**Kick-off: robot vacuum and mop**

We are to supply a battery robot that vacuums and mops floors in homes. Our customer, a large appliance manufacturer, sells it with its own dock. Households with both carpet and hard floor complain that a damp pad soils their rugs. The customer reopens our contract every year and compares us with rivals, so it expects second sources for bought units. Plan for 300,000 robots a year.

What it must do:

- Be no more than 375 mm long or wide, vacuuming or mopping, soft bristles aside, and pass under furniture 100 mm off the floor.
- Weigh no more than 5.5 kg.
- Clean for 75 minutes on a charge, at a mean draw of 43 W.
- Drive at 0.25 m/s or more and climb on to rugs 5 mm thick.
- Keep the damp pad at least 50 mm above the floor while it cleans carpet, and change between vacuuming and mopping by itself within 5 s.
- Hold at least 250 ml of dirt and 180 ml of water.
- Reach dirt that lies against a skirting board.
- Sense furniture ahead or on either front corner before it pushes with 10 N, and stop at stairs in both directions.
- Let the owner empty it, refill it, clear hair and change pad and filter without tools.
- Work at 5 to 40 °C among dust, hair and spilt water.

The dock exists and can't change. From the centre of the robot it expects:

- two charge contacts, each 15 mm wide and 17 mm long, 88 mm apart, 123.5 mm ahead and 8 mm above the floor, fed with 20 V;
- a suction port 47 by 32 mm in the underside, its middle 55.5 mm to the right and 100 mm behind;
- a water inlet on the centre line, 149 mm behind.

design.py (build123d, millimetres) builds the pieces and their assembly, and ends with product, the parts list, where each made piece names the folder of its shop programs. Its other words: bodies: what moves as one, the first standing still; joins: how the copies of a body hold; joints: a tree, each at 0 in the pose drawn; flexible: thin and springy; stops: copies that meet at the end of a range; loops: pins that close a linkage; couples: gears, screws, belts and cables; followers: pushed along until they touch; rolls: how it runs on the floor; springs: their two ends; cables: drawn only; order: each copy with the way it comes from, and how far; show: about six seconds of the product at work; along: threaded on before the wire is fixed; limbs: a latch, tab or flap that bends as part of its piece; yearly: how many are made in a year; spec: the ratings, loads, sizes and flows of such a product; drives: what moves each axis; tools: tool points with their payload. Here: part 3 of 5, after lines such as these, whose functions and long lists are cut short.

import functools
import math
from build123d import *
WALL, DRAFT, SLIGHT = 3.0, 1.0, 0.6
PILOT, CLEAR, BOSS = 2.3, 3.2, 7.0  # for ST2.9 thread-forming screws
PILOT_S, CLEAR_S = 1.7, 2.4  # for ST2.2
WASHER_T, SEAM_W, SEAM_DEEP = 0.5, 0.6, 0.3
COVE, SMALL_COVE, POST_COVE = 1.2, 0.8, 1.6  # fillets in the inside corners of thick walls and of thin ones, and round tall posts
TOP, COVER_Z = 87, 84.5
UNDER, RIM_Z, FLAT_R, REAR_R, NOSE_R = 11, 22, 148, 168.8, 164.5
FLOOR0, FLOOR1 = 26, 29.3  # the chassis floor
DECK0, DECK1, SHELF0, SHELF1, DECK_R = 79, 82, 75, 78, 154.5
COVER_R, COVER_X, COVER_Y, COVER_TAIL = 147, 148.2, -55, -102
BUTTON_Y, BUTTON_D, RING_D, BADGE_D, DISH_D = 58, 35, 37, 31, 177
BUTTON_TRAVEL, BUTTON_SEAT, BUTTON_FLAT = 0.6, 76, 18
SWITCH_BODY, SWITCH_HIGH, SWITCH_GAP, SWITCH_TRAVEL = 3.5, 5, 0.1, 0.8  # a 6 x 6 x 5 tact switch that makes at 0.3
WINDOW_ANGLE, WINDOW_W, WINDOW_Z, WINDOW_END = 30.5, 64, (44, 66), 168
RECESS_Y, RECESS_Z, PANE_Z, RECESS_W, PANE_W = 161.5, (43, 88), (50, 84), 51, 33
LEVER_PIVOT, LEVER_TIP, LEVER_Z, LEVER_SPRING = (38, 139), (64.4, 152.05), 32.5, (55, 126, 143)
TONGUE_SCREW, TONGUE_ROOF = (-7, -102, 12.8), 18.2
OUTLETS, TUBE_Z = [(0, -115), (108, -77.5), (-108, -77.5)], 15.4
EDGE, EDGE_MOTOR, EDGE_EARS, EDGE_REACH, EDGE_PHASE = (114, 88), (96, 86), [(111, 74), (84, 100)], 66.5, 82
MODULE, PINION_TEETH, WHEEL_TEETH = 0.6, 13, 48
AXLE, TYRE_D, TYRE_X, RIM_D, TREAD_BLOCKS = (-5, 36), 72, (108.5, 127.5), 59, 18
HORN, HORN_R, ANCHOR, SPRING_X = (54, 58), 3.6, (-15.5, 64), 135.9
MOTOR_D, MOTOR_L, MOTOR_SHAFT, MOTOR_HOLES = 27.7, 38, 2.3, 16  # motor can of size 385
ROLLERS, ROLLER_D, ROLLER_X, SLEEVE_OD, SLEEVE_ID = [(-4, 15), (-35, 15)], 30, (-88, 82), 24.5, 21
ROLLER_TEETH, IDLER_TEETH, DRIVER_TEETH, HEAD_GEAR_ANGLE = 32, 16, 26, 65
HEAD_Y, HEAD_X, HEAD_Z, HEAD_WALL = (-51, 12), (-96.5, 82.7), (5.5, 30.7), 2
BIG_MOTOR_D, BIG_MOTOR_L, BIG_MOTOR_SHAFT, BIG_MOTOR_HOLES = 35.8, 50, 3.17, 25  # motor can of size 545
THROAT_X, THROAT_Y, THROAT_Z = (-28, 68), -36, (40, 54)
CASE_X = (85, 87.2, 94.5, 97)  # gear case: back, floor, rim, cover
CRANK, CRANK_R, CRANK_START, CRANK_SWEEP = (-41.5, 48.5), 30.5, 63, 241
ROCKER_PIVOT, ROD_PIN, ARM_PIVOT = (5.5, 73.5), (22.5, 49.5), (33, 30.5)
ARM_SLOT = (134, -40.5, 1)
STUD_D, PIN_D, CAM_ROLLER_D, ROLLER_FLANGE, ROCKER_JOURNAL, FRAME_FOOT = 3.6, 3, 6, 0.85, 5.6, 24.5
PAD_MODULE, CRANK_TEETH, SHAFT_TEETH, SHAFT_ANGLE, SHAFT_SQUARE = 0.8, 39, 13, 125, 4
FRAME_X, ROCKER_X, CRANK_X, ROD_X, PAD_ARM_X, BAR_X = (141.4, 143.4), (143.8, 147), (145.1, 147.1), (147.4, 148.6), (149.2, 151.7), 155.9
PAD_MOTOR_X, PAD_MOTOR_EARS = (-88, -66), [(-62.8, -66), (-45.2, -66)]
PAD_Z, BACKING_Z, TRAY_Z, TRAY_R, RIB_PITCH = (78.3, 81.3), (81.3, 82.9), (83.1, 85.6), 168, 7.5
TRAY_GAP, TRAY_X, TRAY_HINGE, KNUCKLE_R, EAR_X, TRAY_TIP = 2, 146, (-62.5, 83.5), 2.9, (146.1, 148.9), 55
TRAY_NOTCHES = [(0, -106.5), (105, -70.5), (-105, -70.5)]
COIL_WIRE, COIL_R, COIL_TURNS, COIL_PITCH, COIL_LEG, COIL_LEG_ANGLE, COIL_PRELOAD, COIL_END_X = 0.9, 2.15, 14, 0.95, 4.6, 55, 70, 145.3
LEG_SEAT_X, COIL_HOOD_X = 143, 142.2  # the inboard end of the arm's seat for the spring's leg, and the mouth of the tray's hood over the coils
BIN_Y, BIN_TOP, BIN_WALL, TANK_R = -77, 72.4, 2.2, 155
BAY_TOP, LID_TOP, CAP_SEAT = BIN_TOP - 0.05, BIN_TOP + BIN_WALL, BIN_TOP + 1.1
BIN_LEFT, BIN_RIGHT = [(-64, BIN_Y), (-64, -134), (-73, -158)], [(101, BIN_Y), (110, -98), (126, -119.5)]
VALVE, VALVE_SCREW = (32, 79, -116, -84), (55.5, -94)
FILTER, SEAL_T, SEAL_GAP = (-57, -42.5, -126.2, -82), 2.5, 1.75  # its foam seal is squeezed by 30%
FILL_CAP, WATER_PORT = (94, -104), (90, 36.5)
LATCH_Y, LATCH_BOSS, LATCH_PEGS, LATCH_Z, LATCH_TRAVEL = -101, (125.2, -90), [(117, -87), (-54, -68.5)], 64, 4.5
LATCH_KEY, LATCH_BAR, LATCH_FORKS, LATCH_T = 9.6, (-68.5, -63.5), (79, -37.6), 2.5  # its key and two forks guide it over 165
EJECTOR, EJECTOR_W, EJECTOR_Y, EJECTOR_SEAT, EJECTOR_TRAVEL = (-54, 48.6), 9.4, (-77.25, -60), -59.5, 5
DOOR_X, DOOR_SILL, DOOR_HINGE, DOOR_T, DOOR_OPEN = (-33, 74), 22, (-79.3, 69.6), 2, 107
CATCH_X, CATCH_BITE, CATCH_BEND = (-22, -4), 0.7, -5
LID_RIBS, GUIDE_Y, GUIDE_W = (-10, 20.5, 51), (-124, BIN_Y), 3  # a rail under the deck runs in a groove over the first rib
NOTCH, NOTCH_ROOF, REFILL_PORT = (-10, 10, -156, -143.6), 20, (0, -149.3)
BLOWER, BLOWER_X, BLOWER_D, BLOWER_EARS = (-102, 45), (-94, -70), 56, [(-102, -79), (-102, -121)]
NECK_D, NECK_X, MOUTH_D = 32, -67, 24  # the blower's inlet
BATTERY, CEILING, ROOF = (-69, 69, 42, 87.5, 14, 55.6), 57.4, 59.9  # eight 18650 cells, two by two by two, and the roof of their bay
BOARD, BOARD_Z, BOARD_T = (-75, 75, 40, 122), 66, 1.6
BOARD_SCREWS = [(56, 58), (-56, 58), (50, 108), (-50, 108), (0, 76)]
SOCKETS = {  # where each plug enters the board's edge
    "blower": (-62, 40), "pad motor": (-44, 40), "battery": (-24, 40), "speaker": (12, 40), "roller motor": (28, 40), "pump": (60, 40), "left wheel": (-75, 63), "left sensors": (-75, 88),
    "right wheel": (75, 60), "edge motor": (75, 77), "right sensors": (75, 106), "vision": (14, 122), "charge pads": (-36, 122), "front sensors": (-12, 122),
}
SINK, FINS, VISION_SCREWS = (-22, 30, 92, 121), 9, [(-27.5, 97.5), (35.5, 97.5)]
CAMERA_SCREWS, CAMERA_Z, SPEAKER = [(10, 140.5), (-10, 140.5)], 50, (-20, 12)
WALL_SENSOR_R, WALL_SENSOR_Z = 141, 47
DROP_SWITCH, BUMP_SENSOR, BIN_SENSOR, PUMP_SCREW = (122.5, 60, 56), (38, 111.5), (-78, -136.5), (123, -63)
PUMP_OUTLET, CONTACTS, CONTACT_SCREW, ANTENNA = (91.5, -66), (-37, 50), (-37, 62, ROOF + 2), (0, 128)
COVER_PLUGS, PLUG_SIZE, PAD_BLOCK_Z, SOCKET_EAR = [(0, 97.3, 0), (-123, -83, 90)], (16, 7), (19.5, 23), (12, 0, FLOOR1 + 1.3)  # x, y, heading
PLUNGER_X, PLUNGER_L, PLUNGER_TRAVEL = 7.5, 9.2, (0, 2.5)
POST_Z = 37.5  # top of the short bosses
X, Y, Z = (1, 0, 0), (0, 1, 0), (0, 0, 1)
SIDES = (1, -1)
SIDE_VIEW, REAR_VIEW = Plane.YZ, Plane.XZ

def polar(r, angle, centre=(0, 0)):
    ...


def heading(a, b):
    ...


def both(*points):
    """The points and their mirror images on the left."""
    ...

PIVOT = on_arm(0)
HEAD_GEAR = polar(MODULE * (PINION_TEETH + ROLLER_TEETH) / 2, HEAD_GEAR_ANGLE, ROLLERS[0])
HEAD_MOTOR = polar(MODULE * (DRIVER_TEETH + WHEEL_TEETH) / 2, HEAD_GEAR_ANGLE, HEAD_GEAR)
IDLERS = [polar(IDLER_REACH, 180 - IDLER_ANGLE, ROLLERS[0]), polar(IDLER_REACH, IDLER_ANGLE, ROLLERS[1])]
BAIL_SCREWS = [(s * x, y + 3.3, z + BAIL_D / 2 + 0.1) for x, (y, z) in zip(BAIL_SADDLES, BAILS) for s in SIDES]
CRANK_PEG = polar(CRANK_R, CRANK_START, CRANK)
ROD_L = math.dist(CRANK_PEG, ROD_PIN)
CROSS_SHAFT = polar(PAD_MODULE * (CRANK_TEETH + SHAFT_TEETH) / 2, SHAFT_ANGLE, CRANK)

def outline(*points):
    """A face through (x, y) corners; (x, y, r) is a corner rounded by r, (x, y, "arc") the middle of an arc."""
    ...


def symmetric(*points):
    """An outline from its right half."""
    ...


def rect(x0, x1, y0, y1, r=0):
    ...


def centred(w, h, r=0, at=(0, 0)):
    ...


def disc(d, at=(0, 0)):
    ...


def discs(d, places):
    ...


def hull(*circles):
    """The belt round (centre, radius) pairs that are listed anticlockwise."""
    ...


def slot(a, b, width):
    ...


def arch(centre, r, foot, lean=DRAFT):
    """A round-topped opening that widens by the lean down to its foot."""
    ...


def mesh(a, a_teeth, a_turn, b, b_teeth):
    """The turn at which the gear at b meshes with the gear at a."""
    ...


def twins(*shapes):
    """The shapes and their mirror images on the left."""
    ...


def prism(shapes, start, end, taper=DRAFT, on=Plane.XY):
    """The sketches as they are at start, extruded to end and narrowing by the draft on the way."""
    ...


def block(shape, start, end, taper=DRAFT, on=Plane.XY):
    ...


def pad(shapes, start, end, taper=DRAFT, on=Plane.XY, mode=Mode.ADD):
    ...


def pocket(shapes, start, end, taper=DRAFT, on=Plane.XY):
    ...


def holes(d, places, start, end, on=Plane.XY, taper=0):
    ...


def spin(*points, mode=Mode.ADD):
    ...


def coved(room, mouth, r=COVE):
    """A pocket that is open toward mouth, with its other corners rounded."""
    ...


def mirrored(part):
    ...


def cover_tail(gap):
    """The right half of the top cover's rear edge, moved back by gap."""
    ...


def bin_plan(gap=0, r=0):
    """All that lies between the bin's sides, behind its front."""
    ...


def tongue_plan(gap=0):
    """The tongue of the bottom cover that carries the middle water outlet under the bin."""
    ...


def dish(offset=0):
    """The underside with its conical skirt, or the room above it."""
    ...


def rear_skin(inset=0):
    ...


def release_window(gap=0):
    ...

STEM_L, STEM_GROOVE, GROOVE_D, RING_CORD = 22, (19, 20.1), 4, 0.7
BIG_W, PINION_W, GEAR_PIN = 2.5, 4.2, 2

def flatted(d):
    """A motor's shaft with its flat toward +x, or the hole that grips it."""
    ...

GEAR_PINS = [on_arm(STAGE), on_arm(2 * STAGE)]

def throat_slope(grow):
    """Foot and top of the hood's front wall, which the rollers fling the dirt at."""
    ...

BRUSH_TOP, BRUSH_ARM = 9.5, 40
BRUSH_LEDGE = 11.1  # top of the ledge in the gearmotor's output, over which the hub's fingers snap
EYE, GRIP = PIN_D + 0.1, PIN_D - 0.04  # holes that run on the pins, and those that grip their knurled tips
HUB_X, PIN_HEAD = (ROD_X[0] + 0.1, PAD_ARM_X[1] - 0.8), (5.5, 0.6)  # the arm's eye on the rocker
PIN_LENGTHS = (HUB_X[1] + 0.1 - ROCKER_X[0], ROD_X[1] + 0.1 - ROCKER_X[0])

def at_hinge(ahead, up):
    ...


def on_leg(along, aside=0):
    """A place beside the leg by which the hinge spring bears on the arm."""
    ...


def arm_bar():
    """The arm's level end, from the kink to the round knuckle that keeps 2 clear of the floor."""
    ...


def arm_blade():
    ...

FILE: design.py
@functools.cache
def make_pad_arm_right():
    """One bent casting: the slotted blade in the slit, the bar in the flank's notch, and the lug that the tray's ear stops against."""
    (x0, x1), (blade, track), lug = PAD_ARM_X, arm_blade(), (at_hinge(3.3, 0.5), at_hinge(6, 0.5), at_hinge(6, 3.3), at_hinge(3.3, 3.3))
    with BuildPart() as arm:
        pad(blade, x1, x0, 0, SIDE_VIEW)
        pad(arm_bar(), x1, BAR_X, SLIGHT, SIDE_VIEW)
        pocket(outline((BAR_X + 1, -55), (BAR_X - 3.4, -67), (BAR_X + 1, -67)), SHELF1 - 1, TOP + 1, 0)
        pad(disc(8, ARM_PIVOT), x0, HUB_X[0], 0, SIDE_VIEW)
        pad(disc(5, TRAY_HINGE), x0, EAR_X[1] + 0.1, 0, SIDE_VIEW)
        pad(outline(*lug), x0, EAR_X[0], SLIGHT, SIDE_VIEW)
        pad(outline(on_leg(2.6, COIL_WIRE / 2), at_hinge(5.8, 0.64), at_hinge(5.8, 2.1), on_leg(4.4, COIL_WIRE / 2)), EAR_X[0], LEG_SEAT_X, SLIGHT, SIDE_VIEW)  # takes the spring's leg
        pocket(slot(*track, CAM_ROLLER_D + 0.15), x0, x1, 0, SIDE_VIEW)
        pocket(slot(*track, CAM_ROLLER_D + 2), x0, ROD_X[1] + ROLLER_FLANGE + 0.15, 0, SIDE_VIEW)
        holes(EYE, [ARM_PIVOT], HUB_X[0], x1, SIDE_VIEW)
        holes(PIN_HEAD[0] + 0.3, [ARM_PIVOT], HUB_X[1], x1, SIDE_VIEW)
        holes(2.47, [TRAY_HINGE], EAR_X[1], BAR_X, SIDE_VIEW)
    return arm.part


@functools.cache
def make_pad_arm_left():
    return mirrored(make_pad_arm_right())


COIL_ANGLE = 360 * COIL_TURNS + COIL_LEG_ANGLE - 180
COIL_X = (COIL_END_X - COIL_PITCH * COIL_ANGLE / 360, COIL_END_X)


@functools.cache
def make_tray_spring_right():
    """One leg lifts the tray's front edge, so that its tail presses down."""
    (x0, x1), w = COIL_X, COIL_WIRE / 2
    legs = [((x0, *at_hinge(0, COIL_R)), Y), ((x1, *on_leg(0)), (0, *polar(1, COIL_LEG_ANGLE)))]
    with BuildPart() as spring:
        pad(disc(2 * (COIL_R + w) + 0.02, TRAY_HINGE) - disc(2 * (COIL_R - w) - 0.02, TRAY_HINGE), x0 - w - 0.01, x1 + w + 0.01, 0, SIDE_VIEW)
        add([Solid.make_cylinder(w, COIL_LEG, Plane(root, z_dir=way)) for root, way in legs])
    return spring.part


@functools.cache
def make_tray_spring_left():
    return mirrored(make_tray_spring_right())


def headed_pin(length):
    r = PIN_D / 2
    with BuildPart() as pin:
        spin((0, PIN_HEAD[1]), (PIN_HEAD[0] / 2, PIN_HEAD[1], 0.2), (PIN_HEAD[0] / 2, 0), (r, 0), (r, 0.3 - length), (r - 0.2, -length), (0, -length))
    return pin.part


@functools.cache
def make_long_pin():
    return headed_pin(PIN_LENGTHS[0])


@functools.cache
def make_short_pin():
    return headed_pin(PIN_LENGTHS[1])


def pad_pose(turn):
    """With the crank turned so far: where the tray's hinge is, and by how many degrees the floor tips the tray up from its stop."""
    stud, reach = polar(CRANK_R, CRANK_START + turn, CRANK), math.dist(ROCKER_PIVOT, ROD_PIN)
    span = math.dist(ROCKER_PIVOT, stud)
    swing = heading(ROCKER_PIVOT, stud) + math.degrees(math.acos((span**2 + reach**2 - ROD_L**2) / (2 * span * reach))) - heading(ROCKER_PIVOT, ROD_PIN)
    pivot = polar(math.dist(ROCKER_PIVOT, ARM_PIVOT), heading(ROCKER_PIVOT, ARM_PIVOT) + swing, ROCKER_PIVOT)
    offset = math.dist(ARM_PIVOT, CRANK_PEG) * math.sin(math.radians(heading(ARM_PIVOT, CRANK_PEG) - ARM_SLOT[0]))
    tilt = (heading(pivot, stud) - math.degrees(math.asin(offset / math.dist(pivot, stud))) - ARM_SLOT[0] + 180) % 360 - 180
    knuckle = polar(math.dist(ARM_PIVOT, TRAY_HINGE), heading(ARM_PIVOT, TRAY_HINGE) + tilt, pivot)
    tail = (-TRAY_R + 2, PAD_Z[0])
    droop = math.degrees(math.asin(min(knuckle[1] / math.dist(tail, TRAY_HINGE), 1))) - heading(tail, TRAY_HINGE)
    return knuckle, max(tilt - max(droop, 0), 0)


SHAFT_L = 2 * FRAME_X[1] - 1


@functools.cache
def make_cross_shaft():
    with BuildPart() as shaft:
        Box(SHAFT_SQUARE, SHAFT_SQUARE, SHAFT_L)
    return shaft.part


def crescent(inset=0, front=0):
    r, x = TRAY_R - inset, TRAY_X - inset
    shoulder = -66.8 - inset
    corner = [(x, shoulder), (math.sqrt(r**2 - (shoulder - 1) ** 2) - 1, shoulder), (math.sqrt(r**2 - (shoulder - 2) ** 2), shoulder - 2)]
    return symmetric(*cover_tail(TRAY_GAP + front), (x, COVER_Y - TRAY_GAP - front), *corner, (0, -r, "arc"))


CLIP_W, BARB_W, CLIP_Y, TRAY_FLAT = 32, 16, -164.5, -166.7
HOOK_BACK, CLIP_BITE = 3.85, 0.8  # the tabs bear on the ends of their notches, so that the drag of mopping never reaches the clip


def tray_notches(grow=0):
    return [slot((x, y), (x * 0.93, y + 9), 9 + 2 * grow) for x, y in TRAY_NOTCHES]


def spring_room():
    """Under the tray's right hood: for the hinge spring's coils and its leg."""
    c0, (y, z) = COIL_X[0], TRAY_HINGE
    leg = block(rect(c0 - 0.7, c0 + 0.7, y, y + COIL_LEG + 0.2), BACKING_Z[0], z + COIL_R + COIL_WIRE / 2, 0)
    return block(arch(TRAY_HINGE, COIL_R + 0.65, BACKING_Z[0]), c0 - 1, COIL_HOOD_X, 0, SIDE_VIEW) + leg


@functools.cache
def make_tray():
    z0, z1 = TRAY_Z
    with BuildPart() as tray:
        pad(crescent(), z0, z1, 0)
        rim = (disc(2 * TRAY_R) - disc(2 * TRAY_R - 3.2)) & crescent()
        pad(rim - centred(CLIP_W + 1, 20, 0, (0, -TRAY_R)), z0, BACKING_Z[0] + 0.3, 0)
        rib, field = block(symmetric((0.9, z1), (0.3, z1 + 0.8)), 50, 180, 0, REAR_VIEW), block(crescent(0.8, 0.8), z0, TOP, 0)
        add([Pos(RIB_PITCH * (k + 0.5), 0) * rib & field for k in range(-20, 20)])
        # at each tip a hood over the hinge spring, and an ear whose nose stops under the arm's lug
        c0, y, r = COIL_X[0], TRAY_HINGE[0], KNUCKLE_R
        pad(twins(rect(c0 - 2.4, COIL_HOOD_X, y - 4.4, COVER_Y - TRAY_GAP)), z0, TOP + 0.1, 0)
        ear = outline(at_hinge(-7, -1.9), at_hinge(-2.6, -2.6), at_hinge(5, -2.6), at_hinge(5.8, -0.4), at_hinge(5.8, 0.48), at_hinge(2.86, 0.48), (*polar(r, 50, TRAY_HINGE), "arc"), at_hinge(0, r), at_hinge(-7, r))
        add(twins(block(ear, *EAR_X, 0, SIDE_VIEW)))
        pad(twins(rect(COIL_HOOD_X, EAR_X[0], y - 4.4, y)), z0, z1, 0)  # the plate runs on into the ear's root
        add(twins(spring_room(), block(disc(2.6, TRAY_HINGE), EAR_X[0] - 1, EAR_X[1] + 1, 0, SIDE_VIEW)), mode=Mode.SUBTRACT)
        pocket(twins(outline((COIL_HOOD_X, y - 3.2), (EAR_X[0], y - 3.2, COVE), (EAR_X[0], COVER_Y), (COIL_HOOD_X, COVER_Y))), BACKING_Z[0], TOP + 1, 0)
        pocket([*tray_notches(), rect(-30, 30, -180, TRAY_FLAT)], BACKING_Z[0], TOP, 0)
        pocket(rect(-CLIP_W / 2 - 0.5, CLIP_W / 2 + 0.5, -180, CLIP_Y), z0, TOP, 0)
        pocket(rect(-CLIP_W / 2 - 0.5, CLIP_W / 2 + 0.5, -180, CLIP_Y + 1.2), z1 - 0.9, TOP, 0)  # ledge for the clip
        pocket([centred(9, 2.4, 0, (x, y - 4.6)) for x, y in TRAY_NOTCHES], z1 - 0.9, TOP, 0)  # ledges for the tabs
    return tray.part


def hook_windows():
    """The windows under the pad's barbs."""
    return [rect(x - 2.6, x + 2.6, y - 5.9, y - HOOK_BACK) for x, y in TRAY_NOTCHES] + [rect(-BARB_W / 2 - 0.4, BARB_W / 2 + 0.4, CLIP_Y - 0.1, CLIP_Y + 1.6)]


@functools.cache
def make_pad_backing():
    """The pad's plate: three tabs hook into the tray's notches, and the rear clip, on a tongue between two slits, snaps home."""
    z0, z1 = BACKING_Z
    ledge = TRAY_Z[1] - 0.85
    with BuildPart() as backing:
        pad(crescent(2, 2.5), z0, z1, 0)
        pad(rect(-CLIP_W / 2, CLIP_W / 2, -TRAY_R + 0.5, -127, 0) & disc(2 * TRAY_R - 0.6), z0, z1 + 0.15, 0)
        for x, y in TRAY_NOTCHES:
            hook = outline((y - 2.4, z0), (y - HOOK_BACK, z0), (y - HOOK_BACK, ledge), (y - 5.5, ledge), (y - 5.5, ledge + 0.6), (y - 4, ledge + 1.5), (y - 2.5, ledge + 1.5))
            pad(hook, x - 2.2, x + 2.2, 0, SIDE_VIEW)
        y = CLIP_Y - 0.1
        pad(outline((y - 1.2, z0), (y, z0), (y, ledge), (y + 0.1 + CLIP_BITE, ledge), (y + 0.1 + CLIP_BITE, ledge + 0.3), (y - 0.2, ledge + 1.6), (y - 1.1, ledge + 1.6)), -BARB_W / 2, BARB_W / 2, 0, SIDE_VIEW)
        pocket(hook_windows() + [slot((s * 10.5, -170), (s * 10.5, -143), 1.6) for s in SIDES] + [slot((s * 22, -160), (s * 22, -132), 3) for s in SIDES], z0, z1 + 0.2, 0)
        pocket([slot((x, y + 3), (x * 0.93, y + 9), 9) for x, y in TRAY_NOTCHES], z0, z1 + 0.2, 0)  # water reaches the cloth here
        pocket(twins(rect(COIL_X[0] - 3, 150, TRAY_HINGE[0] - 7.5, COVER_Y)), z0, z1 + 0.2, 0)  # room for the hinges
    return backing.part


def cloth_plan():
    return crescent(1.9, 1.6)


@functools.cache
def make_pad_cloth():
    with BuildPart() as cloth:
        pad(cloth_plan(), *PAD_Z, 0)
    return cloth.part


# ---- Bin and tank
def bin_outline(inset=0):
    """Its front left corner is a ramp that squeezes the blower's gasket on the way in."""
    x = BIN_LEFT[0][0] + inset
    ramp = outline((x + 2.4, BIN_Y + 1), (x - 4, BIN_Y + 1), (x - 4, BIN_Y - 15))
    return ((disc(2 * (REAR_R - 0.1 - inset)) & bin_plan(-inset)) - ramp).face()


def bin_skin(inset=0):
    return block(bin_outline(inset), BIN_TOP, UNDER - 1, 0.52) & dish(inset)


DIRT = [(-40.3, BIN_Y - BIN_WALL, 2), (-40.3, -128, 3), (62, -128, 3), (81.5, -118, 3), (81.5, BIN_Y - BIN_WALL, 2)]
INLET_Z = (43, 57)


def valve_plan(grow=0):
    x0, x1, y0, y1 = VALVE
    return outline((x0 - grow, y1 + grow), (x0 - grow, y0 + 5 - grow), ((x0 + x1) / 2, y0 - grow, "arc"), (x1 + grow, y0 + 5 - grow), (x1 + grow, y1 + grow))


VALVE_SEAT = 17


def filter_window():
    """Open to the top: through the wall between dirt and filter, and on into the room behind the filter's seal."""
    return outline((FILTER[2] + 3.5, BIN_TOP + 1), (FILTER[2] + 4.3, 22, 3), (FILTER[3] - 4.3, 22, 3), (FILTER[3] - 3.5, BIN_TOP + 1))


def filter_plan(left=0, gap=0):
    """One corner is cut off, so that the filter goes in one way only."""
    x0, x1, y0, y1 = FILTER
    return outline((x0 - left, y0 - gap), (x1 + gap / 4, y0 - gap), (x1 + gap / 4, y1 - 3.5 + gap), (x1 - 3.5 + gap / 4, y1 + gap), (x0 - left, y1 + gap))


def dirt_plan(inset=0):
    x0, x1, y1 = DIRT[0][0] + inset, DIRT[-1][0] - inset, DIRT[0][1] - inset
    return outline((x0, y1, 2), (x0, DIRT[1][1] + inset, 3), (DIRT[2][0] - inset / 4, DIRT[2][1] + inset, 3), (x1, DIRT[3][1] + inset / 2, 3), (x1, y1, 2))


@functools.cache
def make_bin():
    (x0, x1), (hy, hz), (c0, c1) = DOOR_X, DOOR_HINGE, CATCH_X
    with BuildPart() as tub:
        add(bin_skin())
        walls = outline((-63, BIN_Y - 1), (-63, -129.8), (62.5, -129.8, 4), (83.3, -119, 4), (83.3, BIN_Y - 1))
        back = block(disc(2 * TANK_R + 2.6), BIN_TOP, UNDER + 1, -DRAFT) - block(disc(2 * TANK_R), BIN_TOP, UNDER, DRAFT)  # the tank's own, behind the face that takes the knocks
        inside = bin_skin(BIN_WALL) & block(disc(2 * (REAR_R - 0.15 - BIN_WALL)), BIN_TOP, UNDER + BIN_WALL + 0.1, DRAFT)
        rooms = inside - block(walls, BIN_TOP, UNDER + 1, -0.52) - back
        dirt, well = prism([dirt_plan(), filter_plan(SEAL_GAP, 0.4)], BIN_TOP, UNDER + BIN_WALL, 0.52)
        add([*(coved(room, Z) for room in (*rooms.solids(), dirt)), well.fillet(COVE, well.edges().group_by(Axis.Z)[0])], mode=Mode.SUBTRACT)
        # the door's frame: jambs and sill with a rebate, a slot for each peg, a step for the catch, and a rib that covers the catch's slit
        pocket(rect(x0, x1, hy - 3, BIN_Y + 5), BIN_TOP, DOOR_SILL, 0.52)
        pad(rect(x0 - 1, x1 + 1, hy - 1.6, hy), DOOR_SILL + 1.5, UNDER + 1, -0.52)
        pad([rect(x0 - 3, x0 + 1, hy - 2, BIN_Y - 1.5), rect(x1 - 1, x1 + 3, hy - 2, BIN_Y - 1.5)], BIN_TOP, UNDER + 1, -0.52)
        pad(rect(c0 - 1, c1 + 2, hy - 1.6, hy), DOOR_SILL + 4.6, UNDER + 1, -0.52)
        pocket(rect(x0, x1, hy - 0.5, BIN_Y + 5), BIN_TOP, DOOR_SILL, 0.52)
        pocket(rect(x0, x1, hy - 6, BIN_Y + 5), BIN_TOP, hz - DOOR_T - 0.3, 0.52)
        pocket(Rot(0, 0, 180) * arch((-hy, -hz), 1.1, -BIN_TOP), x0 - 2, x1 + 2, 0, SIDE_VIEW)
        pocket(rect(c1 - 6, c1 + 0.3, hy - 0.04, hy + 1), DOOR_SILL, DOOR_SILL - 1, 0)
        # floor pockets for the emptying valve, the bottom cover's tongue, the dock's catch, and a finger with the dock's water inlet
        hollows = [(valve_plan, VALVE_SEAT), (lambda grow: tongue_plan(0.7 + grow), TONGUE_ROOF), (lambda grow: centred(16.5 + 2 * grow, 7 + 2 * grow, 0, (15.75, -87.5)), VALVE_SEAT)]
        hollows += [(lambda grow: rect(NOTCH[0] - grow, NOTCH[1] + grow, NOTCH[2] - grow, NOTCH[3] + grow, 1 + grow), NOTCH_ROOF)]
        add([block(plan(BIN_WALL), UNDER + 1, roof + BIN_WALL) & bin_skin(1) for plan, roof in hollows])
        pad(disc(5.4, VALVE_SCREW), VALVE_SEAT, VALVE_SEAT + 7, DRAFT)
        add([block(plan(0), UNDER, roof) for plan, roof in hollows], mode=Mode.SUBTRACT)
        holes(8, [REFILL_PORT], NOTCH_ROOF, NOTCH_ROOF + BIN_WALL)
        pocket(rect(VALVE[0] + 4, VALVE[1] - 4, -109, -100, 3), VALVE_SEAT, VALVE_SEAT + 3, 0)
        holes(PILOT_S, [VALVE_SCREW], VALVE_SEAT, VALVE_SEAT + 5.8)
        add(block(filter_window(), -66, -39, 0, SIDE_VIEW) & bin_skin(BIN_WALL), mode=Mode.SUBTRACT)
        holes(MOUTH_D, [BLOWER], -66, -60, SIDE_VIEW)
        holes(8, [WATER_PORT], -BIN_Y - 1, -BIN_Y + 4, REAR_VIEW)
        # marks on the underside: the filter's grip, seams, three rests for the tray
        pocket(rect(-52.5, -44, -118, -90, 3.5), UNDER - 1, UNDER + 0.9, 0)
        pocket([rect(x - 0.3, x + 0.3, y, BIN_Y) for x, y in ((-53.5, -137), (-37.5, -143), (82.5, -122))], UNDER - 1, UNDER + 0.3, 0)
        pad(discs(6.5, [(x, -125) for x in (-15, 0, 15)]), UNDER, UNDER - 0.3, 0)
    return tub.part


def catch_barb():
    y, foot = DOOR_HINGE[0], DOOR_SILL + 0.15
    return outline((y, foot), (y + 0.75, DOOR_SILL - CATCH_BITE), (y + 0.95, DOOR_SILL - CATCH_BITE), (y + 0.95, foot))


@functools.cache
def make_bin_door():
    """Carries the inlet and swings up on two pegs. A finger at its foot snaps into the sill and is lifted by its tab."""
    (x0, x1), (y, z), (c0, c1), foot, finger = DOOR_X, DOOR_HINGE, CATCH_X, DOOR_SILL + 0.15, DOOR_SILL + 2.45
    with BuildPart() as door:
        pad(outline((x0 + 0.65, foot), (x1 - 0.65, foot), (x1 - 0.2, z), (x0 + 0.2, z)), -y, -y - DOOR_T, 0, REAR_VIEW)
        pad(disc(2 * DOOR_T, DOOR_HINGE), x0 + 0.2, x1 - 0.2, 0, SIDE_VIEW)
        pad(disc(2, DOOR_HINGE), x0 - 1.8, x1 + 1.8, 0, SIDE_VIEW)
        pocket([rect(*THROAT_X, *INLET_Z, 3), outline((c0, finger), (c1, finger), (c1, foot), (c1 + 0.8, foot), (c1 + 0.8, finger + 1.8), (c0, finger + 1.8))], -y, -y - DOOR_T, 0, REAR_VIEW)
        pad(catch_barb(), c1 - 5, c1, 0, SIDE_VIEW)
        pad(rect(c1 - 8, c1, foot, finger), -y - DOOR_T, -BIN_Y - 4, DRAFT, REAR_VIEW)
    return door.part

@functools.cache
def make_bin_lid():
    (x, y), ((px, py), (qx, qy)), (hy, hz), (y0, y1) = FILL_CAP, LATCH_PEGS, DOOR_HINGE, GUIDE_Y
    with BuildPart() as lid:
        flange = bin_plan(3.3) & rect(-80, px + 3, -140, BIN_Y) & disc(327)  # the bin hangs by it on the walls of its bay
        pad([bin_outline(), flange, rect(px - 16, px + 3, py - 3.5, py + 6.5, 2.5), rect(qx - 8, qx + 8, BIN_Y - 3, qy + 6.5, 2.5)], BIN_TOP, LID_TOP, 0)
        pad([slot((u, v), (u, v + 3), 4) for u, v in LATCH_PEGS], BIN_TOP, LATCH_Z + LATCH_T + 0.5, SLIGHT)  # the latch catches these pegs
        pad([centred(1.7, 1.9, 0, (u, hy)) for u in (DOOR_X[0] - 1, DOOR_X[1] + 1)], BIN_TOP, hz + 1.1, 0)  # these shut the door's pegs in
        ribs = [rect(DOOR_X[0] + 0.5, DOOR_X[1] - 0.5, hy - 4, hy - 2.5), rect(-39, 80, -105, -103), *(rect(u - 1, u + 1, y0 - 2, hy - 3) for u in LID_RIBS)]
        pad(ribs + [rect(LID_RIBS[0] - 2.6, LID_RIBS[0] + 2.6, y0 - 2, hy - 3)], BIN_TOP, BIN_TOP - 1.4, 0)
        pad((bin_outline(BIN_WALL + 0.15) - bin_outline(BIN_WALL + 1.5)) & rect(-55, 95, -180, -135), BIN_TOP, BIN_TOP - 2, 0)  # locating lip
        pad(slot((x, y - 7), (x, y + 7), 16), BIN_TOP, BIN_TOP - 2, 0)
        pocket([slot((x, y - 9), (x, y + 9), 19.6), disc(11, (x, y + 18))], CAP_SEAT, LID_TOP, 0)  # with a notch for a fingernail
        pocket(slot((x, y - 7), (x, y + 7), 12), BIN_TOP - 2, BIN_TOP + 3, 0)
        pocket(filter_plan(SEAL_GAP, 0.3), BIN_TOP, LID_TOP, 0)
        pocket(dirt_plan(0.6) - dirt_plan(1.6), LID_TOP - 0.3, LID_TOP, 0)  # the seam round its window
        u, half = LID_RIBS[0], GUIDE_W / 2
        pocket(outline((u - half, y0), (u + half, y0), (u + half, y1 - 7), (u + half + 2.5, y1), (u - half - 2.5, y1), (u - half, y1 - 7)), LID_TOP - 1.2, LID_TOP, 0)
    return lid.part


@functools.cache
def make_fill_cap():
    """z = 0 under its flange."""
    with BuildPart() as cap:
        pad(slot((0, -9), (0, 9), 19), 0, LID_TOP - CAP_SEAT, 0)
        pad(slot((0, -7), (0, 7), 12.5), 0, -4, 0)
        pocket(slot((0, -7), (0, 7), 8.6), -4, 0, 2)
        holes(1, [(0, 0)], 0, 2)  # lets air follow the pump; too fine for water to run out
    return cap.part


@functools.cache
def make_emptying_valve():
    """A ribbed rubber flap that the dock's suction pulls open."""
    x0, x1, y0, y1 = VALVE
    with BuildPart() as flap:
        pad(valve_plan(-1) & rect(x0, x1, y0, y1 - 5), VALVE_SEAT, VALVE_SEAT - 1.6, 0)
        rim = (valve_plan(-1) - valve_plan(-2.6)) & rect(x0, x1, y0, -101)
        pad([rim, *(rect(x - 0.7, x + 0.7, y0 + 3.5, -101) for x in (42, 51, 60, 69))], VALVE_SEAT - 1.6, VALVE_SEAT - 4.5, 0)
        pad(disc(7.5, VALVE_SCREW), VALVE_SEAT - 1.6, VALVE_SEAT - 2, 0)
        holes(CLEAR_S, [VALVE_SCREW], UNDER, VALVE_SEAT)
    return flap.part


LATCH_SPRING = (114.6, 126.5, 52.5)  # its seats along x, and its height


@functools.cache
def make_bin_latch():
    """The release button on a bar that spans the bay, with a tooth behind each of the bin's front corners."""
    (bx, by), ((px, py), (qx, qy)), (y0, y1), seat = LATCH_BOSS, LATCH_PEGS, LATCH_BAR, LATCH_SPRING[1]
    z0, z1, wall = LATCH_Z + 0.05, LATCH_Z + 0.05 + LATCH_T, BIN_Y + 3.1
    button = block(release_window(), seat, 150, SLIGHT, SIDE_VIEW) & block(disc(2 * REAR_R + 0.4), RIM_Z, SHELF1, SLIGHT)
    right = [(px + 3, y0, 3), (px + 3, py - 2.1), (px - 2.5, py - 2.1), (px - 2.5, by - 8), (seat, LATCH_Y - 1.6), (128.8, LATCH_Y - 1.6), (135.2, by - 4), (135.2, by + 5), (px + 12, by + 11), (px + 12, y1, 4)]
    left = [(qx - 4, y1), (qx - 7, y1 - 1.6), (qx - 12, y1 - 1.6, 1), (qx - 12, wall, 1), (qx - 2.3, wall), (qx - 2.3, qy - 8), (qx + 2, qy - 8), (qx + 4, wall), (qx + 8, y0)]
    with BuildPart() as latch:
        add(button - (rear_skin(WALL) & block(rect(90, 150, -110, -90), RIM_Z, z0, 0)))
        pad(rect(LATCH_Y - 1.6, LATCH_Y + 1.6, 37, z0 + 1), 133, seat, SLIGHT, SIDE_VIEW)
        pad(disc(2.6, (LATCH_Y, LATCH_SPRING[2])), seat, seat - 3, 0, SIDE_VIEW)
        pad(outline(*right, *left), z0, z1, 0)
        pad([outline((x - 2, y - 2.1), (x + 1.8, y - 2.1), (x + 1.8, y - 3), (x - 1.5, y - 8), (x - 2, y - 8)) for x, y in LATCH_PEGS], z1, z1 + 5, DRAFT)
        pocket(rect(bx - LATCH_KEY / 2, bx + LATCH_KEY / 2 + LATCH_TRAVEL, by - 2.45, by + 2.45, 0.4), LATCH_Z, z1, 0)
    return latch.part


@functools.cache
def make_ejector():
    """A cup on its spring that throws the unlatched bin out by 5; its key ends the stroke."""
    (x, z), (nose, rim), half = EJECTOR, EJECTOR_Y, EJECTOR_W / 2
    with BuildPart() as ejector:
        pad(centred(EJECTOR_W, EJECTOR_W, 1.5, EJECTOR), -rim, -nose, 0.52, REAR_VIEW)
        pad(rect(x - 1.4, x + 1.4, z - half - 2, z - half + 0.5), -rim, 3 - rim, 0, REAR_VIEW)
        pocket(disc(7.45, EJECTOR), -rim, EJECTOR_SPRING[4] - EJECTOR_SEAT, 0.52, REAR_VIEW)
    return ejector.part


GASKET_T, SHEET_T = 4.4, 0.3  # the bin squeezes the gasket by 26%


def gasket_plan():
    return disc(NECK_D) - disc(MOUTH_D)


@functools.cache
def make_blower_gasket():
    with BuildPart() as gasket:
        pad(gasket_plan(), 0, GASKET_T, 0)
    return gasket.part


def seal_plan():
    """A frame on the filter's clean side, from the filter's top down."""
    y0, y1 = FILTER[2:]
    return rect(y0 + 0.7, y1 - 0.7, -60.5, -0.2, 1) - rect(y0 + 4.5, y1 - 4.5, -52, -4.2, 1)


@functools.cache
def make_filter_seal():
    with BuildPart() as seal:
        pad(seal_plan(), 0, SEAL_T, 0)
    return seal.part


FOAM, CUSHION = (24, 20, 10), (60, 30, 2.5)


@functools.cache
def make_battery_pad():
    """Squeezed by 28% between the bay's roof and the pack."""
    with BuildPart() as foam:
        pad(centred(*CUSHION[:2], 2), 0, CUSHION[2], 0)
    return foam.part


@functools.cache
def make_exhaust_foam():
    with BuildPart() as foam:
        pad(centred(*FOAM[:2], 1), 0, FOAM[2], 0)
    return foam.part


def sheet_plan():
    x, y = SOCKETS["battery"]
    return rect(*BOARD, 4) - slot((-19, BUTTON_Y), (19, BUTTON_Y), 16) - rect(x - 8, x + 8, y - 1, y + 18)


@functools.cache
def make_board_sheet():
    """Insulates the board from above."""
    with BuildPart() as sheet:
        pad(sheet_plan(), 0, SHEET_T, 0)
    return sheet.part


@functools.cache
def make_heat_sink():
    """Spreads the vision module's 3 W."""
    x0, x1, y0, y1 = SINK
    pitch, top = (x1 - x0 - 3.4) / (FINS - 1), POST_Z + 2.5
    with BuildPart() as sink:
        pad([rect(*SINK, 1), slot(*VISION_SCREWS, 7)], POST_Z, top, 2)
        pad([centred(2.6, y1 - y0 - 0.6, 1, (x0 + 1.7 + pitch * k, (y0 + y1) / 2)) for k in range(FINS)], top, BOARD_Z - 4, 1.5)
        holes(CLEAR, VISION_SCREWS, POST_Z, top, taper=-3)
    return sink.part


@functools.cache
def make_main_board():
    with BuildPart() as board:
        pad(rect(*BOARD, 4), 0, BOARD_T, 0)
        holes(3.2, BOARD_SCREWS, 0, BOARD_T)
    return board.part


# ---- Springs: wire, outside diameter, active coils, free length, fitted length
WHEEL_SPRING = (0.8, 6, 47, 47, math.dist(HORN, ANCHOR) - 3)  # drawn between its two pins; its hooks reach round them
WHEEL_SPRING_TENSION = 3  # N, wound in
BUMPER_SPRING = (0.5, 5, 10, 23, LEVER_SPRING[2] - LEVER_SPRING[1])
BUTTON_SPRING = (0.45, 7.5, 3, 11, TOP - 2.1 - BUTTON_SEAT)
EJECTOR_SPRING = (0.9, 7, 11, 25.5, 15.5)  # 23 N
RELEASE_SPRING = (0.45, 4.5, 7, 16, LATCH_SPRING[1] - LATCH_SPRING[0])


def coil(wire, outer, coils, free, fitted):
    with BuildPart() as spring:
        pad(disc(outer) - disc(outer - 2 * wire), 0, fitted, 0)
    return spring.part


@functools.cache
def make_wheel_spring():
    return coil(*WHEEL_SPRING)


@functools.cache
def make_bumper_spring():
    return coil(*BUMPER_SPRING)


@functools.cache
def make_button_spring():
    return coil(*BUTTON_SPRING)


@functools.cache
def make_release_spring():
    return coil(*RELEASE_SPRING)


@functools.cache
def make_ejector_spring():
    return coil(*EJECTOR_SPRING)


# ---- Bought parts, to their catalogue sizes
def tapping_screw(d, length, head, high):
    with BuildPart() as screw:
        spin((0, -length), (0.1 * d, -length), (d / 2, 0.8 * d - length), (d / 2, 0), (head / 2, 0), (head / 2, 0.55 * high), (0.33 * head, high), (0, high))
        pocket([centred(0.56 * head, 0.13 * head), centred(0.13 * head, 0.56 * head)], high, 0.45 * high, 0)
    return screw.part


@functools.cache
def make_screw():
    return tapping_screw(2.9, 9.5, 5.5, 2.4)


@functools.cache
def make_small_screw():
    return tapping_screw(2.2, 6.5, 4.2, 1.8)


@functools.cache
def make_short_screw():
    return tapping_screw(2.2, 4.5, 4.2, 1.8)


@functools.cache
def make_lid_screw():
    return tapping_screw(2.2, 9.5, 4.2, 1.8)


def pan_screw(d, length, head, high):
    with BuildPart() as screw:
        spin((0, -length), (d / 2 - 0.3, -length), (d / 2, 0.3 - length), (d / 2, 0), (head / 2, 0), (head / 2, 0.43 * high), (0.29 * head, high), (0, high))
    return screw.part


@functools.cache
def make_motor_screw():
    return pan_screw(2.5, 5, 5, 2.1)


@functools.cache
def make_case_screw():
    return pan_screw(3, 6, 5.6, 2.4)


def dowel(d, length):
    with BuildPart() as pin:
        Cylinder(d / 2, length, align=(Align.CENTER, Align.CENTER, Align.MIN))
        chamfer(pin.edges().filter_by(GeomType.CIRCLE), d / 10)
    return pin.part


@functools.cache
def make_gear_pin():
    return dowel(GEAR_PIN, 12)


@functools.cache
def make_idler_pin():
    return dowel(GEAR_PIN, 10)


TRAY_PIN_L = 22


@functools.cache
def make_tray_pin():
    return dowel(2.5, TRAY_PIN_L)


@functools.cache
def make_caster_pin():
    return dowel(2.5, 28)


@functools.cache
def make_stem_ring():
    with BuildPart() as oring:
        Torus((GROOVE_D + RING_CORD) / 2, RING_CORD / 2)
    return oring.part


def ring(outer, inner, length):
    with BuildPart() as race:
        pad(disc(outer) - disc(inner), 0, length, 0)
    return race.part


@functools.cache
def make_washer():
    return ring(7, 3.2, WASHER_T)


@functools.cache
def make_bearing_inner():
    return ring(6.9, 5, 5)


@functools.cache
def make_bearing_outer():
    return ring(11, 7, 5)


@functools.cache
def make_motor_can():
    """Size 385 with a Hall board on its tail; z = 0 is its face, with two M2.5 holes 16 apart."""
    r = MOTOR_D / 2
    with BuildPart() as can:
        spin((1.2, 1.4), (5, 1.4), (5, 0), (r, 0, 1), (r, -MOTOR_L), (r - 1, -MOTOR_L), (r - 1, -MOTOR_L - 3), (1.2, -MOTOR_L - 3))
        holes(2.5, [(s * MOTOR_HOLES / 2, 0) for s in SIDES], 0, -4.5)
        holes(19, [(0, 0)], -6, 7 - MOTOR_L)
        pad(centred(3.5, 10, 0, (10.5, 0)), -MOTOR_L - 3, -MOTOR_L - 8, 0)  # socket
    return can.part


@functools.cache
def make_motor_rotor():
    """Shaft, armature and the encoder's magnet disc."""
    with BuildPart() as rotor:
        spin((0, 9.6), (MOTOR_SHAFT / 2, 9.6), (MOTOR_SHAFT / 2, -MOTOR_L - 3.2), (7, -MOTOR_L - 3.2), (7, -MOTOR_L - 6), (0, -MOTOR_L - 6))
        pad(disc(18.4), -6.2, 7.2 - MOTOR_L, 0)
        pocket(disc(4) - flatted(MOTOR_SHAFT), 1.6, 9.6, 0)
    return rotor.part


@functools.cache
def make_roller_motor():
    """Size 545; z = 0 is its face, with two M3 holes 25 apart."""
    r = BIG_MOTOR_D / 2
    with BuildPart() as can:
        spin((1.65, 4.5), (6.5, 4.5), (6.5, 0), (r, 0, 1.5), (r, -BIG_MOTOR_L), (6.5, -BIG_MOTOR_L), (6.5, -BIG_MOTOR_L - 4), (1.65, -BIG_MOTOR_L - 4))
        holes(3, [(s * BIG_MOTOR_HOLES / 2, 0) for s in SIDES], 0, -4.8)
        holes(24, [(0, 0)], -8, 9 - BIG_MOTOR_L)
        pad([centred(3, 0.8, 0, (0, s * 13)) for s in SIDES], -BIG_MOTOR_L, -BIG_MOTOR_L - 5, 0)  # terminals
    return can.part


@functools.cache
def make_roller_rotor():
    with BuildPart() as rotor:
        pad(disc(BIG_MOTOR_SHAFT), 5.3, -BIG_MOTOR_L - 4, 0)
        pad(flatted(BIG_MOTOR_SHAFT), 5.3, 9.8, 0)
        pad(disc(23.4), -8.2, 9.2 - BIG_MOTOR_L, 0)
    return rotor.part


@functools.cache
def make_edge_motor():
    with BuildPart() as motor:
        pad(hull((EDGE_MOTOR, 13), (EDGE, 9)), 15.5, FLOOR0, 0)
        pad([slot(p, EDGE_MOTOR, 7) for p in EDGE_EARS], FLOOR0 - 2.5, FLOOR0, 0)
        pad(disc(24.4, EDGE_MOTOR), FLOOR0, FLOOR0 + 31, 0)
        pad(centred(8, 4, 0, EDGE_MOTOR), FLOOR0 + 31, FLOOR0 + 35, 0)
        holes(CLEAR, EDGE_EARS, 15, FLOOR0)
        holes(8.1, [EDGE], 15, 20)
        holes(11, [EDGE], 20, 23)
    return motor.part


@functools.cache
def make_edge_output():
    """The gearmotor's output, with a flange, a square socket for the brush and a cross slot for the barbs of its fingers."""
    foot = BRUSH_TOP - 2.5
    with BuildPart() as output:
        spin((0, foot), (10, foot), (10, foot + 2), (6.5, foot + 2), (6.5, 15.3), (4, 15.3), (4, 20.1), (5.3, 20.1), (5.3, 22.8), (0, 22.8))
        pocket(centred(7.2, 7.2, 0.8), foot, BRUSH_TOP + 0.6, 0)
        pocket(centred(3.6, 5.5), BRUSH_TOP + 0.6, BRUSH_LEDGE, 0)
        pocket(rect(-1.8, 1.8, -7, 7), BRUSH_LEDGE, BRUSH_LEDGE + 2.5, 0)
    return output.part


@functools.cache
def make_pad_motor():
    """A worm gearmotor with a hollow output."""
    (x0, x1), (y, z) = PAD_MOTOR_X, CROSS_SHAFT
    with BuildPart() as motor:
        pad(rect(y - 11, y + 30, z - 12, z + 9.5, 3), x0, x1, 0, SIDE_VIEW)
        pad(outline((x1 - 2, y - 7), (x1 + 24, y - 7), (x1 + 24, -69.5, 3), (x1 - 2, -69.5, 3)), z - 12, z - 9.5, 0)
        pad(disc(22, ((x0 + x1) / 2, z - 1.2)), -y - 30, -y - 64, 0, REAR_VIEW)
        holes(8.1, [CROSS_SHAFT], x0, x1, SIDE_VIEW)
        holes(16, [CROSS_SHAFT], x0 + 6, x1 - 6, SIDE_VIEW)
        holes(CLEAR, PAD_MOTOR_EARS, z - 13, z - 9)
    return motor.part


@functools.cache
def make_pad_output():
    length = PAD_MOTOR_X[1] - PAD_MOTOR_X[0]
    with BuildPart() as output:
        pad(disc(8), 0, length, 0)
        pad(disc(15.6), 6.1, length - 6.1, 0)
        pocket(centred(SHAFT_SQUARE + 0.06, SHAFT_SQUARE + 0.06), 0, length, 0)
    return output.part


BLOWER_MOUTH, NOZZLE_ARM = -72, 4.5


@functools.cache
def make_blower():
    """A brushless centrifugal blower: the mouth faces the filter, the volute ends toward +y."""
    (x0, x1), (y, z), r = BLOWER_X, BLOWER, BLOWER_D / 2
    with BuildPart() as blower:
        pad([disc(2 * r, BLOWER), rect(y, BLOWER_MOUTH, FLOOR1 + 1, FLOOR1 + 21)], x0, x1, 0, SIDE_VIEW)
        pad(disc(30, BLOWER), x0, x0 - 13, 0, SIDE_VIEW)
        pad(disc(NECK_D, BLOWER), x1, NECK_X, 0, SIDE_VIEW)
        pad([slot(p, (x0 + 1, p[1]), 8) for p in BLOWER_EARS], z, z + 2.5, 0)
        pocket([disc(2 * r - 4, BLOWER), rect(y, BLOWER_MOUTH, FLOOR1 + 3, FLOOR1 + 19)], x0 + 2, x1 - 2, 0, SIDE_VIEW)
        holes(MOUTH_D, [BLOWER], x1 - 2, NECK_X, SIDE_VIEW)
        holes(3.1, [BLOWER], x0 + 2, x0 - 10, SIDE_VIEW)
        holes(CLEAR, BLOWER_EARS, z, z + 3)
    return blower.part


@functools.cache
def make_impeller():
    with BuildPart() as impeller:
        spin((0, -11), (1.5, -11), (1.5, 0.2), (22, 0.2), (22, 1.7), (5, 1.7), (0, 9))
        pad([Rot(0, 0, a) * outline((9, 0), (15, 5, "arc"), (18, 12), (17, 12.3), (14, 5.6, "arc"), (8.4, 0.8)) for a in range(0, 360, 40)], 1.7, 18.2, 0)
        pad(disc(44) - disc(24), 18.2, 19.7, 0)
    return impeller.part


@functools.cache
def make_pump():
    x, z = WATER_PORT
    with BuildPart() as pump:
        pad([rect(-72.5, -59.5, FLOOR1, z + 7, 2)], x - 6, x + 9, 0, SIDE_VIEW)
        pad(disc(12, (-66, z)), x + 9, x + 28, 0, SIDE_VIEW)
        pad(slot(PUMP_SCREW, (x + 26, -65), 7), POST_Z, POST_Z + 2.5, 0)
        pad(disc(4, WATER_PORT), 72, -BIN_Y + 4.4, 0, REAR_VIEW)
        pad(disc(4, PUMP_OUTLET), FLOOR1, 18, 0)
        holes(1.8, [PUMP_OUTLET], 18, FLOOR1)
        holes(1.8, [WATER_PORT], 70, -BIN_Y + 5, REAR_VIEW)
        holes(CLEAR, [PUMP_SCREW], POST_Z, POST_Z + 3)
    return pump.part


@functools.cache
def make_water_valve():
    with BuildPart() as valve:
        spin((2.2, -0.8), (5.5, -0.8), (5.5, 0), (4.15, 0), (4.15, 2.3), (4.6, 2.4), (2.6, 7), (1, 7), (1, 5.6), (1.85, 4.5), (1.85, 0))
    return valve.part


@functools.cache
def make_refill_valve():
    """The dock's nipple opens it from below; z = 0 on the wall's outside."""
    with BuildPart() as valve:
        spin((2.2, -0.8), (5.2, -0.8), (5.2, 0), (4.15, 0), (4.15, 2.3), (4.6, 2.4), (2.6, 7), (0, 7), (0, 5.6), (1.85, 4.5), (1.85, 0))
    return valve.part


@functools.cache
def make_manifold():
    """At its true height on the bottom cover; the pump's nipple finds its funnel as the cover goes on."""
    with BuildPart() as manifold:
        spin((0, UNDER + WALL), (5, UNDER + WALL), (5, 23), (3.4, 23), (1.9, 21), (1.9, 15), (0, 15))
    return manifold.part


@functools.cache
def make_nozzle():
    """An elbow at its true height: the tube pushes on to its arm, along +x."""
    with BuildPart() as nozzle:
        pad(disc(2.5), UNDER + 0.1, TUBE_Z + 1.2, 0)
        pad(disc(1.9, (0, TUBE_Z)), 0, NOZZLE_ARM, 0, SIDE_VIEW)
        holes(1.2, [(0, 0)], UNDER, TUBE_Z + 0.7)
        holes(1, [(0, TUBE_Z)], 0, NOZZLE_ARM, SIDE_VIEW)
    return nozzle.part


@functools.cache
def make_filter():
    """Tapered and keyed like its well, with two hollows for finger and thumb."""
    x0, x1, y0, y1 = FILTER
    with BuildPart() as cartridge:
        pad(filter_plan(), LID_TOP, UNDER + BIN_WALL, 0.52)
        chamfer(cartridge.edges().group_by(Axis.Z)[0], COVE)
        pleats = [outline((x, y - 1.3), (x + way * 7, y), (x, y + 1.3)) for x, way in ((x0, 1), (x1, -1)) for y in (y0 + 6.2 + 3.1 * k for k in range(11))]
        pocket(pleats, 23, BIN_TOP - 4, 0)
        pocket([centred(11.5, 16, 2, ((x0 + x1) / 2, (y0 + y1) / 2 + s * 9.5)) for s in SIDES], LID_TOP, LID_TOP - 5, 0)
    return cartridge.part


@functools.cache
def make_battery():
    with BuildPart() as pack:
        pad(rect(*BATTERY[:4], 3), *BATTERY[4:], 0)
        chamfer(pack.edges().group_by(Axis.Z)[-1], 1)
    return pack.part


@functools.cache
def make_battery_contacts():
    (x, y), seat = CONTACTS, CONTACT_SCREW[2]
    with BuildPart() as contacts:
        pad(centred(12, 12, 1, CONTACTS), CEILING, ROOF, 0)
        pad(centred(14, 14, 1, CONTACTS), ROOF, seat + 2, 0)
        pad(slot(CONTACTS, CONTACT_SCREW[:2], 6), seat, seat + 2, 0)
        pad([centred(2.4, 7, 0, (x + 3.6 * k, y)) for k in (-1, 0, 1)], CEILING, BATTERY[5], 0)
        holes(CLEAR_S, [CONTACT_SCREW], seat, seat + 2)
    return contacts.part


@functools.cache
def make_cover_socket():
    (w, h), (x, y, top) = PLUG_SIZE, SOCKET_EAR
    with BuildPart() as socket:
        pad(centred(w, h, 0.5), FLOOR1, FLOOR0 - 1.5, 0)
        pad([centred(w + 2, h + 2, 1), slot((0, 0), (x, y), 5)], FLOOR1, top, 0)
        pad(rect(-w / 2, 0, -h / 2, h / 2), top, top + 1.4, 0)
        pad(discs(1.2, [(2.54 * (k - 2.5), 1.27 * s) for k in range(6) for s in SIDES]), FLOOR0 - 1.5, PAD_BLOCK_Z[1], 0)
        holes(CLEAR_S, [(x, y)], FLOOR1, top)
    return socket.part


@functools.cache
def make_cover_plug():
    with BuildPart() as block_of_pads:
        pad(centred(*PLUG_SIZE, 0.5), *PAD_BLOCK_Z, 0)
    return block_of_pads.part


@functools.cache
def make_antenna():
    with BuildPart() as film:
        pad(centred(38, 8, 1), 0, -0.3, 0)
        pad(centred(4, 3), -0.3, -1.6, 0)
    return film.part


@functools.cache
def make_camera():
    with BuildPart() as camera:
        pad(rect(-13, 13, 144, 152), CAMERA_Z, DECK0 - 2, 0)
        pad(rect(-13.5, 13.5, 137, 145, 2), CAMERA_Z, CAMERA_Z + 2.5, 0)
        pad([disc(9, (0, sum(PANE_Z) / 2 + 3)), disc(4.4, (0, sum(PANE_Z) / 2 - 9.5))], -152, -154.5, 0, REAR_VIEW)
        holes(CLEAR, CAMERA_SCREWS, CAMERA_Z, CAMERA_Z + 3)
    return camera.part


@functools.cache
def make_vision_module():
    """A processor board with its shield can up, bonded under the sink by a heat-conducting glue."""
    x0, x1, y0, y1 = SINK
    with BuildPart() as module:
        pad(rect(x0 + 5, x1 - 5, y0 + 2, y1 - 7, 1), POST_Z, POST_Z - 3.8, 0)
        pad(rect(x0 + 3, x1 - 3, y0 + 1, y1 - 3, 1), POST_Z - 3.8, POST_Z - 5, 0)
        pad([rect(x - 4, x + 4, y1 - 6.5, y1 - 3) for x in (-11, 14)], POST_Z - 3.8, POST_Z - 0.5, 0)  # sockets
    return module.part


@functools.cache
def make_wall_sensor():
    """z = 0 and the origin at its screw; it looks along +x."""
    with BuildPart() as sensor:
        pad(rect(5, 12, -11, 11, 1), 0, 15, 0)
        pad(rect(-4, 6, -4, 4, 2), 0, 2.5, 0)
        pad(discs(5, [(-6, 8), (6, 8)]), 12, 13.5, 0, SIDE_VIEW)
        holes(CLEAR, [(0, 0)], 0, 3)
    return sensor.part


@functools.cache
def make_cliff_sensor():
    with BuildPart() as sensor:
        pad(centred(25, 4.8), 0, -0.8, 0)
        pad(discs(3.2, [(-6, 0), (6, 0)]), -0.8, -2.5, 0)
    return sensor.part


@functools.cache
def make_floor_tracker():
    with BuildPart() as tracker:
        pad(centred(15, 15, 2), FLOOR1, POST_Z + 2.5, 0)
        pad(slot((0, 0), (10, 10), 7.5), POST_Z, POST_Z + 2.5, 0)
        pad(disc(11.6), FLOOR1, FLOOR0 - 4, 0)
        pocket(disc(8, (10, 10)), FLOOR1, POST_Z, 0)
        holes(CLEAR, [(10, 10)], POST_Z, POST_Z + 3)
    return tracker.part


@functools.cache
def make_carpet_sensor():
    with BuildPart() as sensor:
        pad(disc(9.92), FLOOR0 - 1, FLOOR0 - 9, -SLIGHT)
        pocket(disc(7), FLOOR0 - 9, FLOOR0 - 8.4, 0)
    return sensor.part


@functools.cache
def make_bump_sensor():
    """A slotted light barrier; the origin is at its screw, on the boss's top."""
    gap = LEVER_Z - POST_Z
    with BuildPart() as sensor:
        pad(rect(-3.5, 3.5, -3.5, 10, 1), 0, 2.5, 0)
        pad(rect(-3, 3, 3.8, 10), 0, FLOOR1 - POST_Z, 0)
        pocket(rect(-4, 4, 5.6, 11), gap - 1.5, gap + 1.5, 0)
        holes(CLEAR, [(0, 0)], 0, 3)
    return sensor.part


@functools.cache
def make_drop_switch():
    """A plunger switch over the wheel arm; the origin is at its screw."""
    with BuildPart() as switch:
        pad(rect(-3.5, 3.5, -3.5, 3.5, 1), 0, 2.5, 0)
        pad(rect(3.4, 10, -4.2, 4.2), 0, 6.5, 0)
        holes(CLEAR, [(0, 0)], 0, 3)
        holes(2.1, [(PLUNGER_X, 0)], 0, 1)
        holes(3.4, [(PLUNGER_X, 0)], 1, 2 + PLUNGER_TRAVEL[1] - PLUNGER_TRAVEL[0])
    return switch.part


@functools.cache
def make_drop_plunger():
    """It stands free until the hanging arm's finger presses it in by 1.7; the contact changes over at 1."""
    collar = 1 - PLUNGER_TRAVEL[0]
    with BuildPart() as plunger:
        spin((0, -PLUNGER_L), (1, -PLUNGER_L, 0.9), (1, collar), (1.6, collar), (1.6, collar + 1), (0, collar + 1))
    return plunger.part


@functools.cache
def make_button_switch():
    """z = 0 on the board."""
    with BuildPart() as switch:
        pad(centred(6, 6, 0.3), 0, SWITCH_BODY, 0)
        holes(3.6, [(0, 0)], 2.8, SWITCH_BODY)
        holes(4.6, [(0, 0)], 2.2 - SWITCH_TRAVEL, 2.8)
    return switch.part


@functools.cache
def make_switch_plunger():
    with BuildPart() as plunger:
        spin((0, 2.2), (2.2, 2.2), (2.2, 2.8), (1.75, 2.8), (1.75, SWITCH_HIGH), (0, SWITCH_HIGH))
    return plunger.part


@functools.cache
def make_bin_sensor():
    """Looks through the tank's wall for the bin and its water; the origin is at its screw."""
    with BuildPart() as sensor:
        pad(rect(-3.5, 5, -3.5, 3.5, 1), 0, 2.5, 0)
        pad(rect(4, 9, -5, 5, 0.5), 2.5, FLOOR1 - POST_Z, 0)
        holes(CLEAR, [(0, 0)], 0, 3)
    return sensor.part


@functools.cache
def make_dirt_sensor():
    """A piezo disc under its amplifier."""
    with BuildPart() as sensor:
        pad(disc(15), 0, 1, 0)
        pad(centred(9, 9, 1), 1, 3, 0)
    return sensor.part


@functools.cache
def make_speaker():
    with BuildPart() as speaker:
        spin((0, -1.5), (11, 0), (14, 0), (14, -3), (8, -3.5), (8, -6), (0, -6))
    return speaker.part


# ---- Places
def across(side, x, at, turn=0, way=1):
    """On an axis along x: the piece's z points outboard (way -1: inboard), its x lies at the angle turn."""
    return Plane((side * x, *at), x_dir=(0, *polar(1, turn)), z_dir=(side * way, 0, 0)).location


def flat(side, planes, at, turn):
    """A stamping between two planes, the same way up in both flanks."""
    return across(1, min(side * x for x in planes), at, turn)


def along(start, end):
    return Plane(start, z_dir=Vector(end) - Vector(start)).location


def down(x, y, z):
    return Pos(x, y, z) * Rot(180, 0, 0)


def wheel_spring_ends(side):
    line = heading(HORN, ANCHOR)
    return [(side * SPRING_X, *polar(1.5 * way, line, p)) for way, p in ((1, HORN), (-1, ANCHOR))]


WHEEL_TURNS = [0]  # motor pinion, two clusters and the output gear, as they mesh
for a, b in zip([PIVOT, *GEAR_PINS], [*GEAR_PINS, AXLE]):
    WHEEL_TURNS.append(mesh(a, PINION_TEETH, WHEEL_TURNS[-1], b, WHEEL_TEETH))
CLUSTER_TURN = mesh(HEAD_MOTOR, DRIVER_TEETH, 0, HEAD_GEAR, WHEEL_TEETH)
FRONT_TURN = mesh(HEAD_GEAR, PINION_TEETH, CLUSTER_TURN, ROLLERS[0], ROLLER_TEETH)
IDLER_TURNS = [mesh(ROLLERS[0], ROLLER_TEETH, FRONT_TURN, IDLERS[0], IDLER_TEETH)]
IDLER_TURNS.append(mesh(IDLERS[0], IDLER_TEETH, IDLER_TURNS[0], IDLERS[1], IDLER_TEETH))
ROLLER_TURNS = list(zip(ROLLERS, (FRONT_TURN, mesh(IDLERS[1], IDLER_TEETH, IDLER_TURNS[1], ROLLERS[1], ROLLER_TEETH))))

SHAFT_TURN = mesh(CRANK, CRANK_TEETH, CRANK_START, CROSS_SHAFT, SHAFT_TEETH)
HEAD_GEAR_X, ROLLER_MIDDLE = CASE_X[1] + 0.2, sum(ROLLER_X) / 2
BRUSH_PLACES = [Pos(*EDGE) * Rot(0, 0, EDGE_PHASE + a) for a in (0, 120, 240)]
WALL_SENSORS = both((*polar(WALL_SENSOR_R, WINDOW_ANGLE), WALL_SENSOR_Z))
PLUNGERS = both((DROP_SWITCH[0] + PLUNGER_X, *DROP_SWITCH[1:]))
WASHERS = [*both((*LEVER_PIVOT, POST_Z - 1.5)), (*LATCH_BOSS, LATCH_Z + 2.7), *BAIL_SCREWS]
STEM_Z = FLOOR0 - 2.9
SLOPE = throat_slope(HEAD_WALL)
DIRT_SENSOR = Plane((-10, *polar(math.dist(*SLOPE) / 2, heading(*SLOPE), SLOPE[0])), x_dir=X, z_dir=(0, *polar(1, heading(*SLOPE) - 90)))
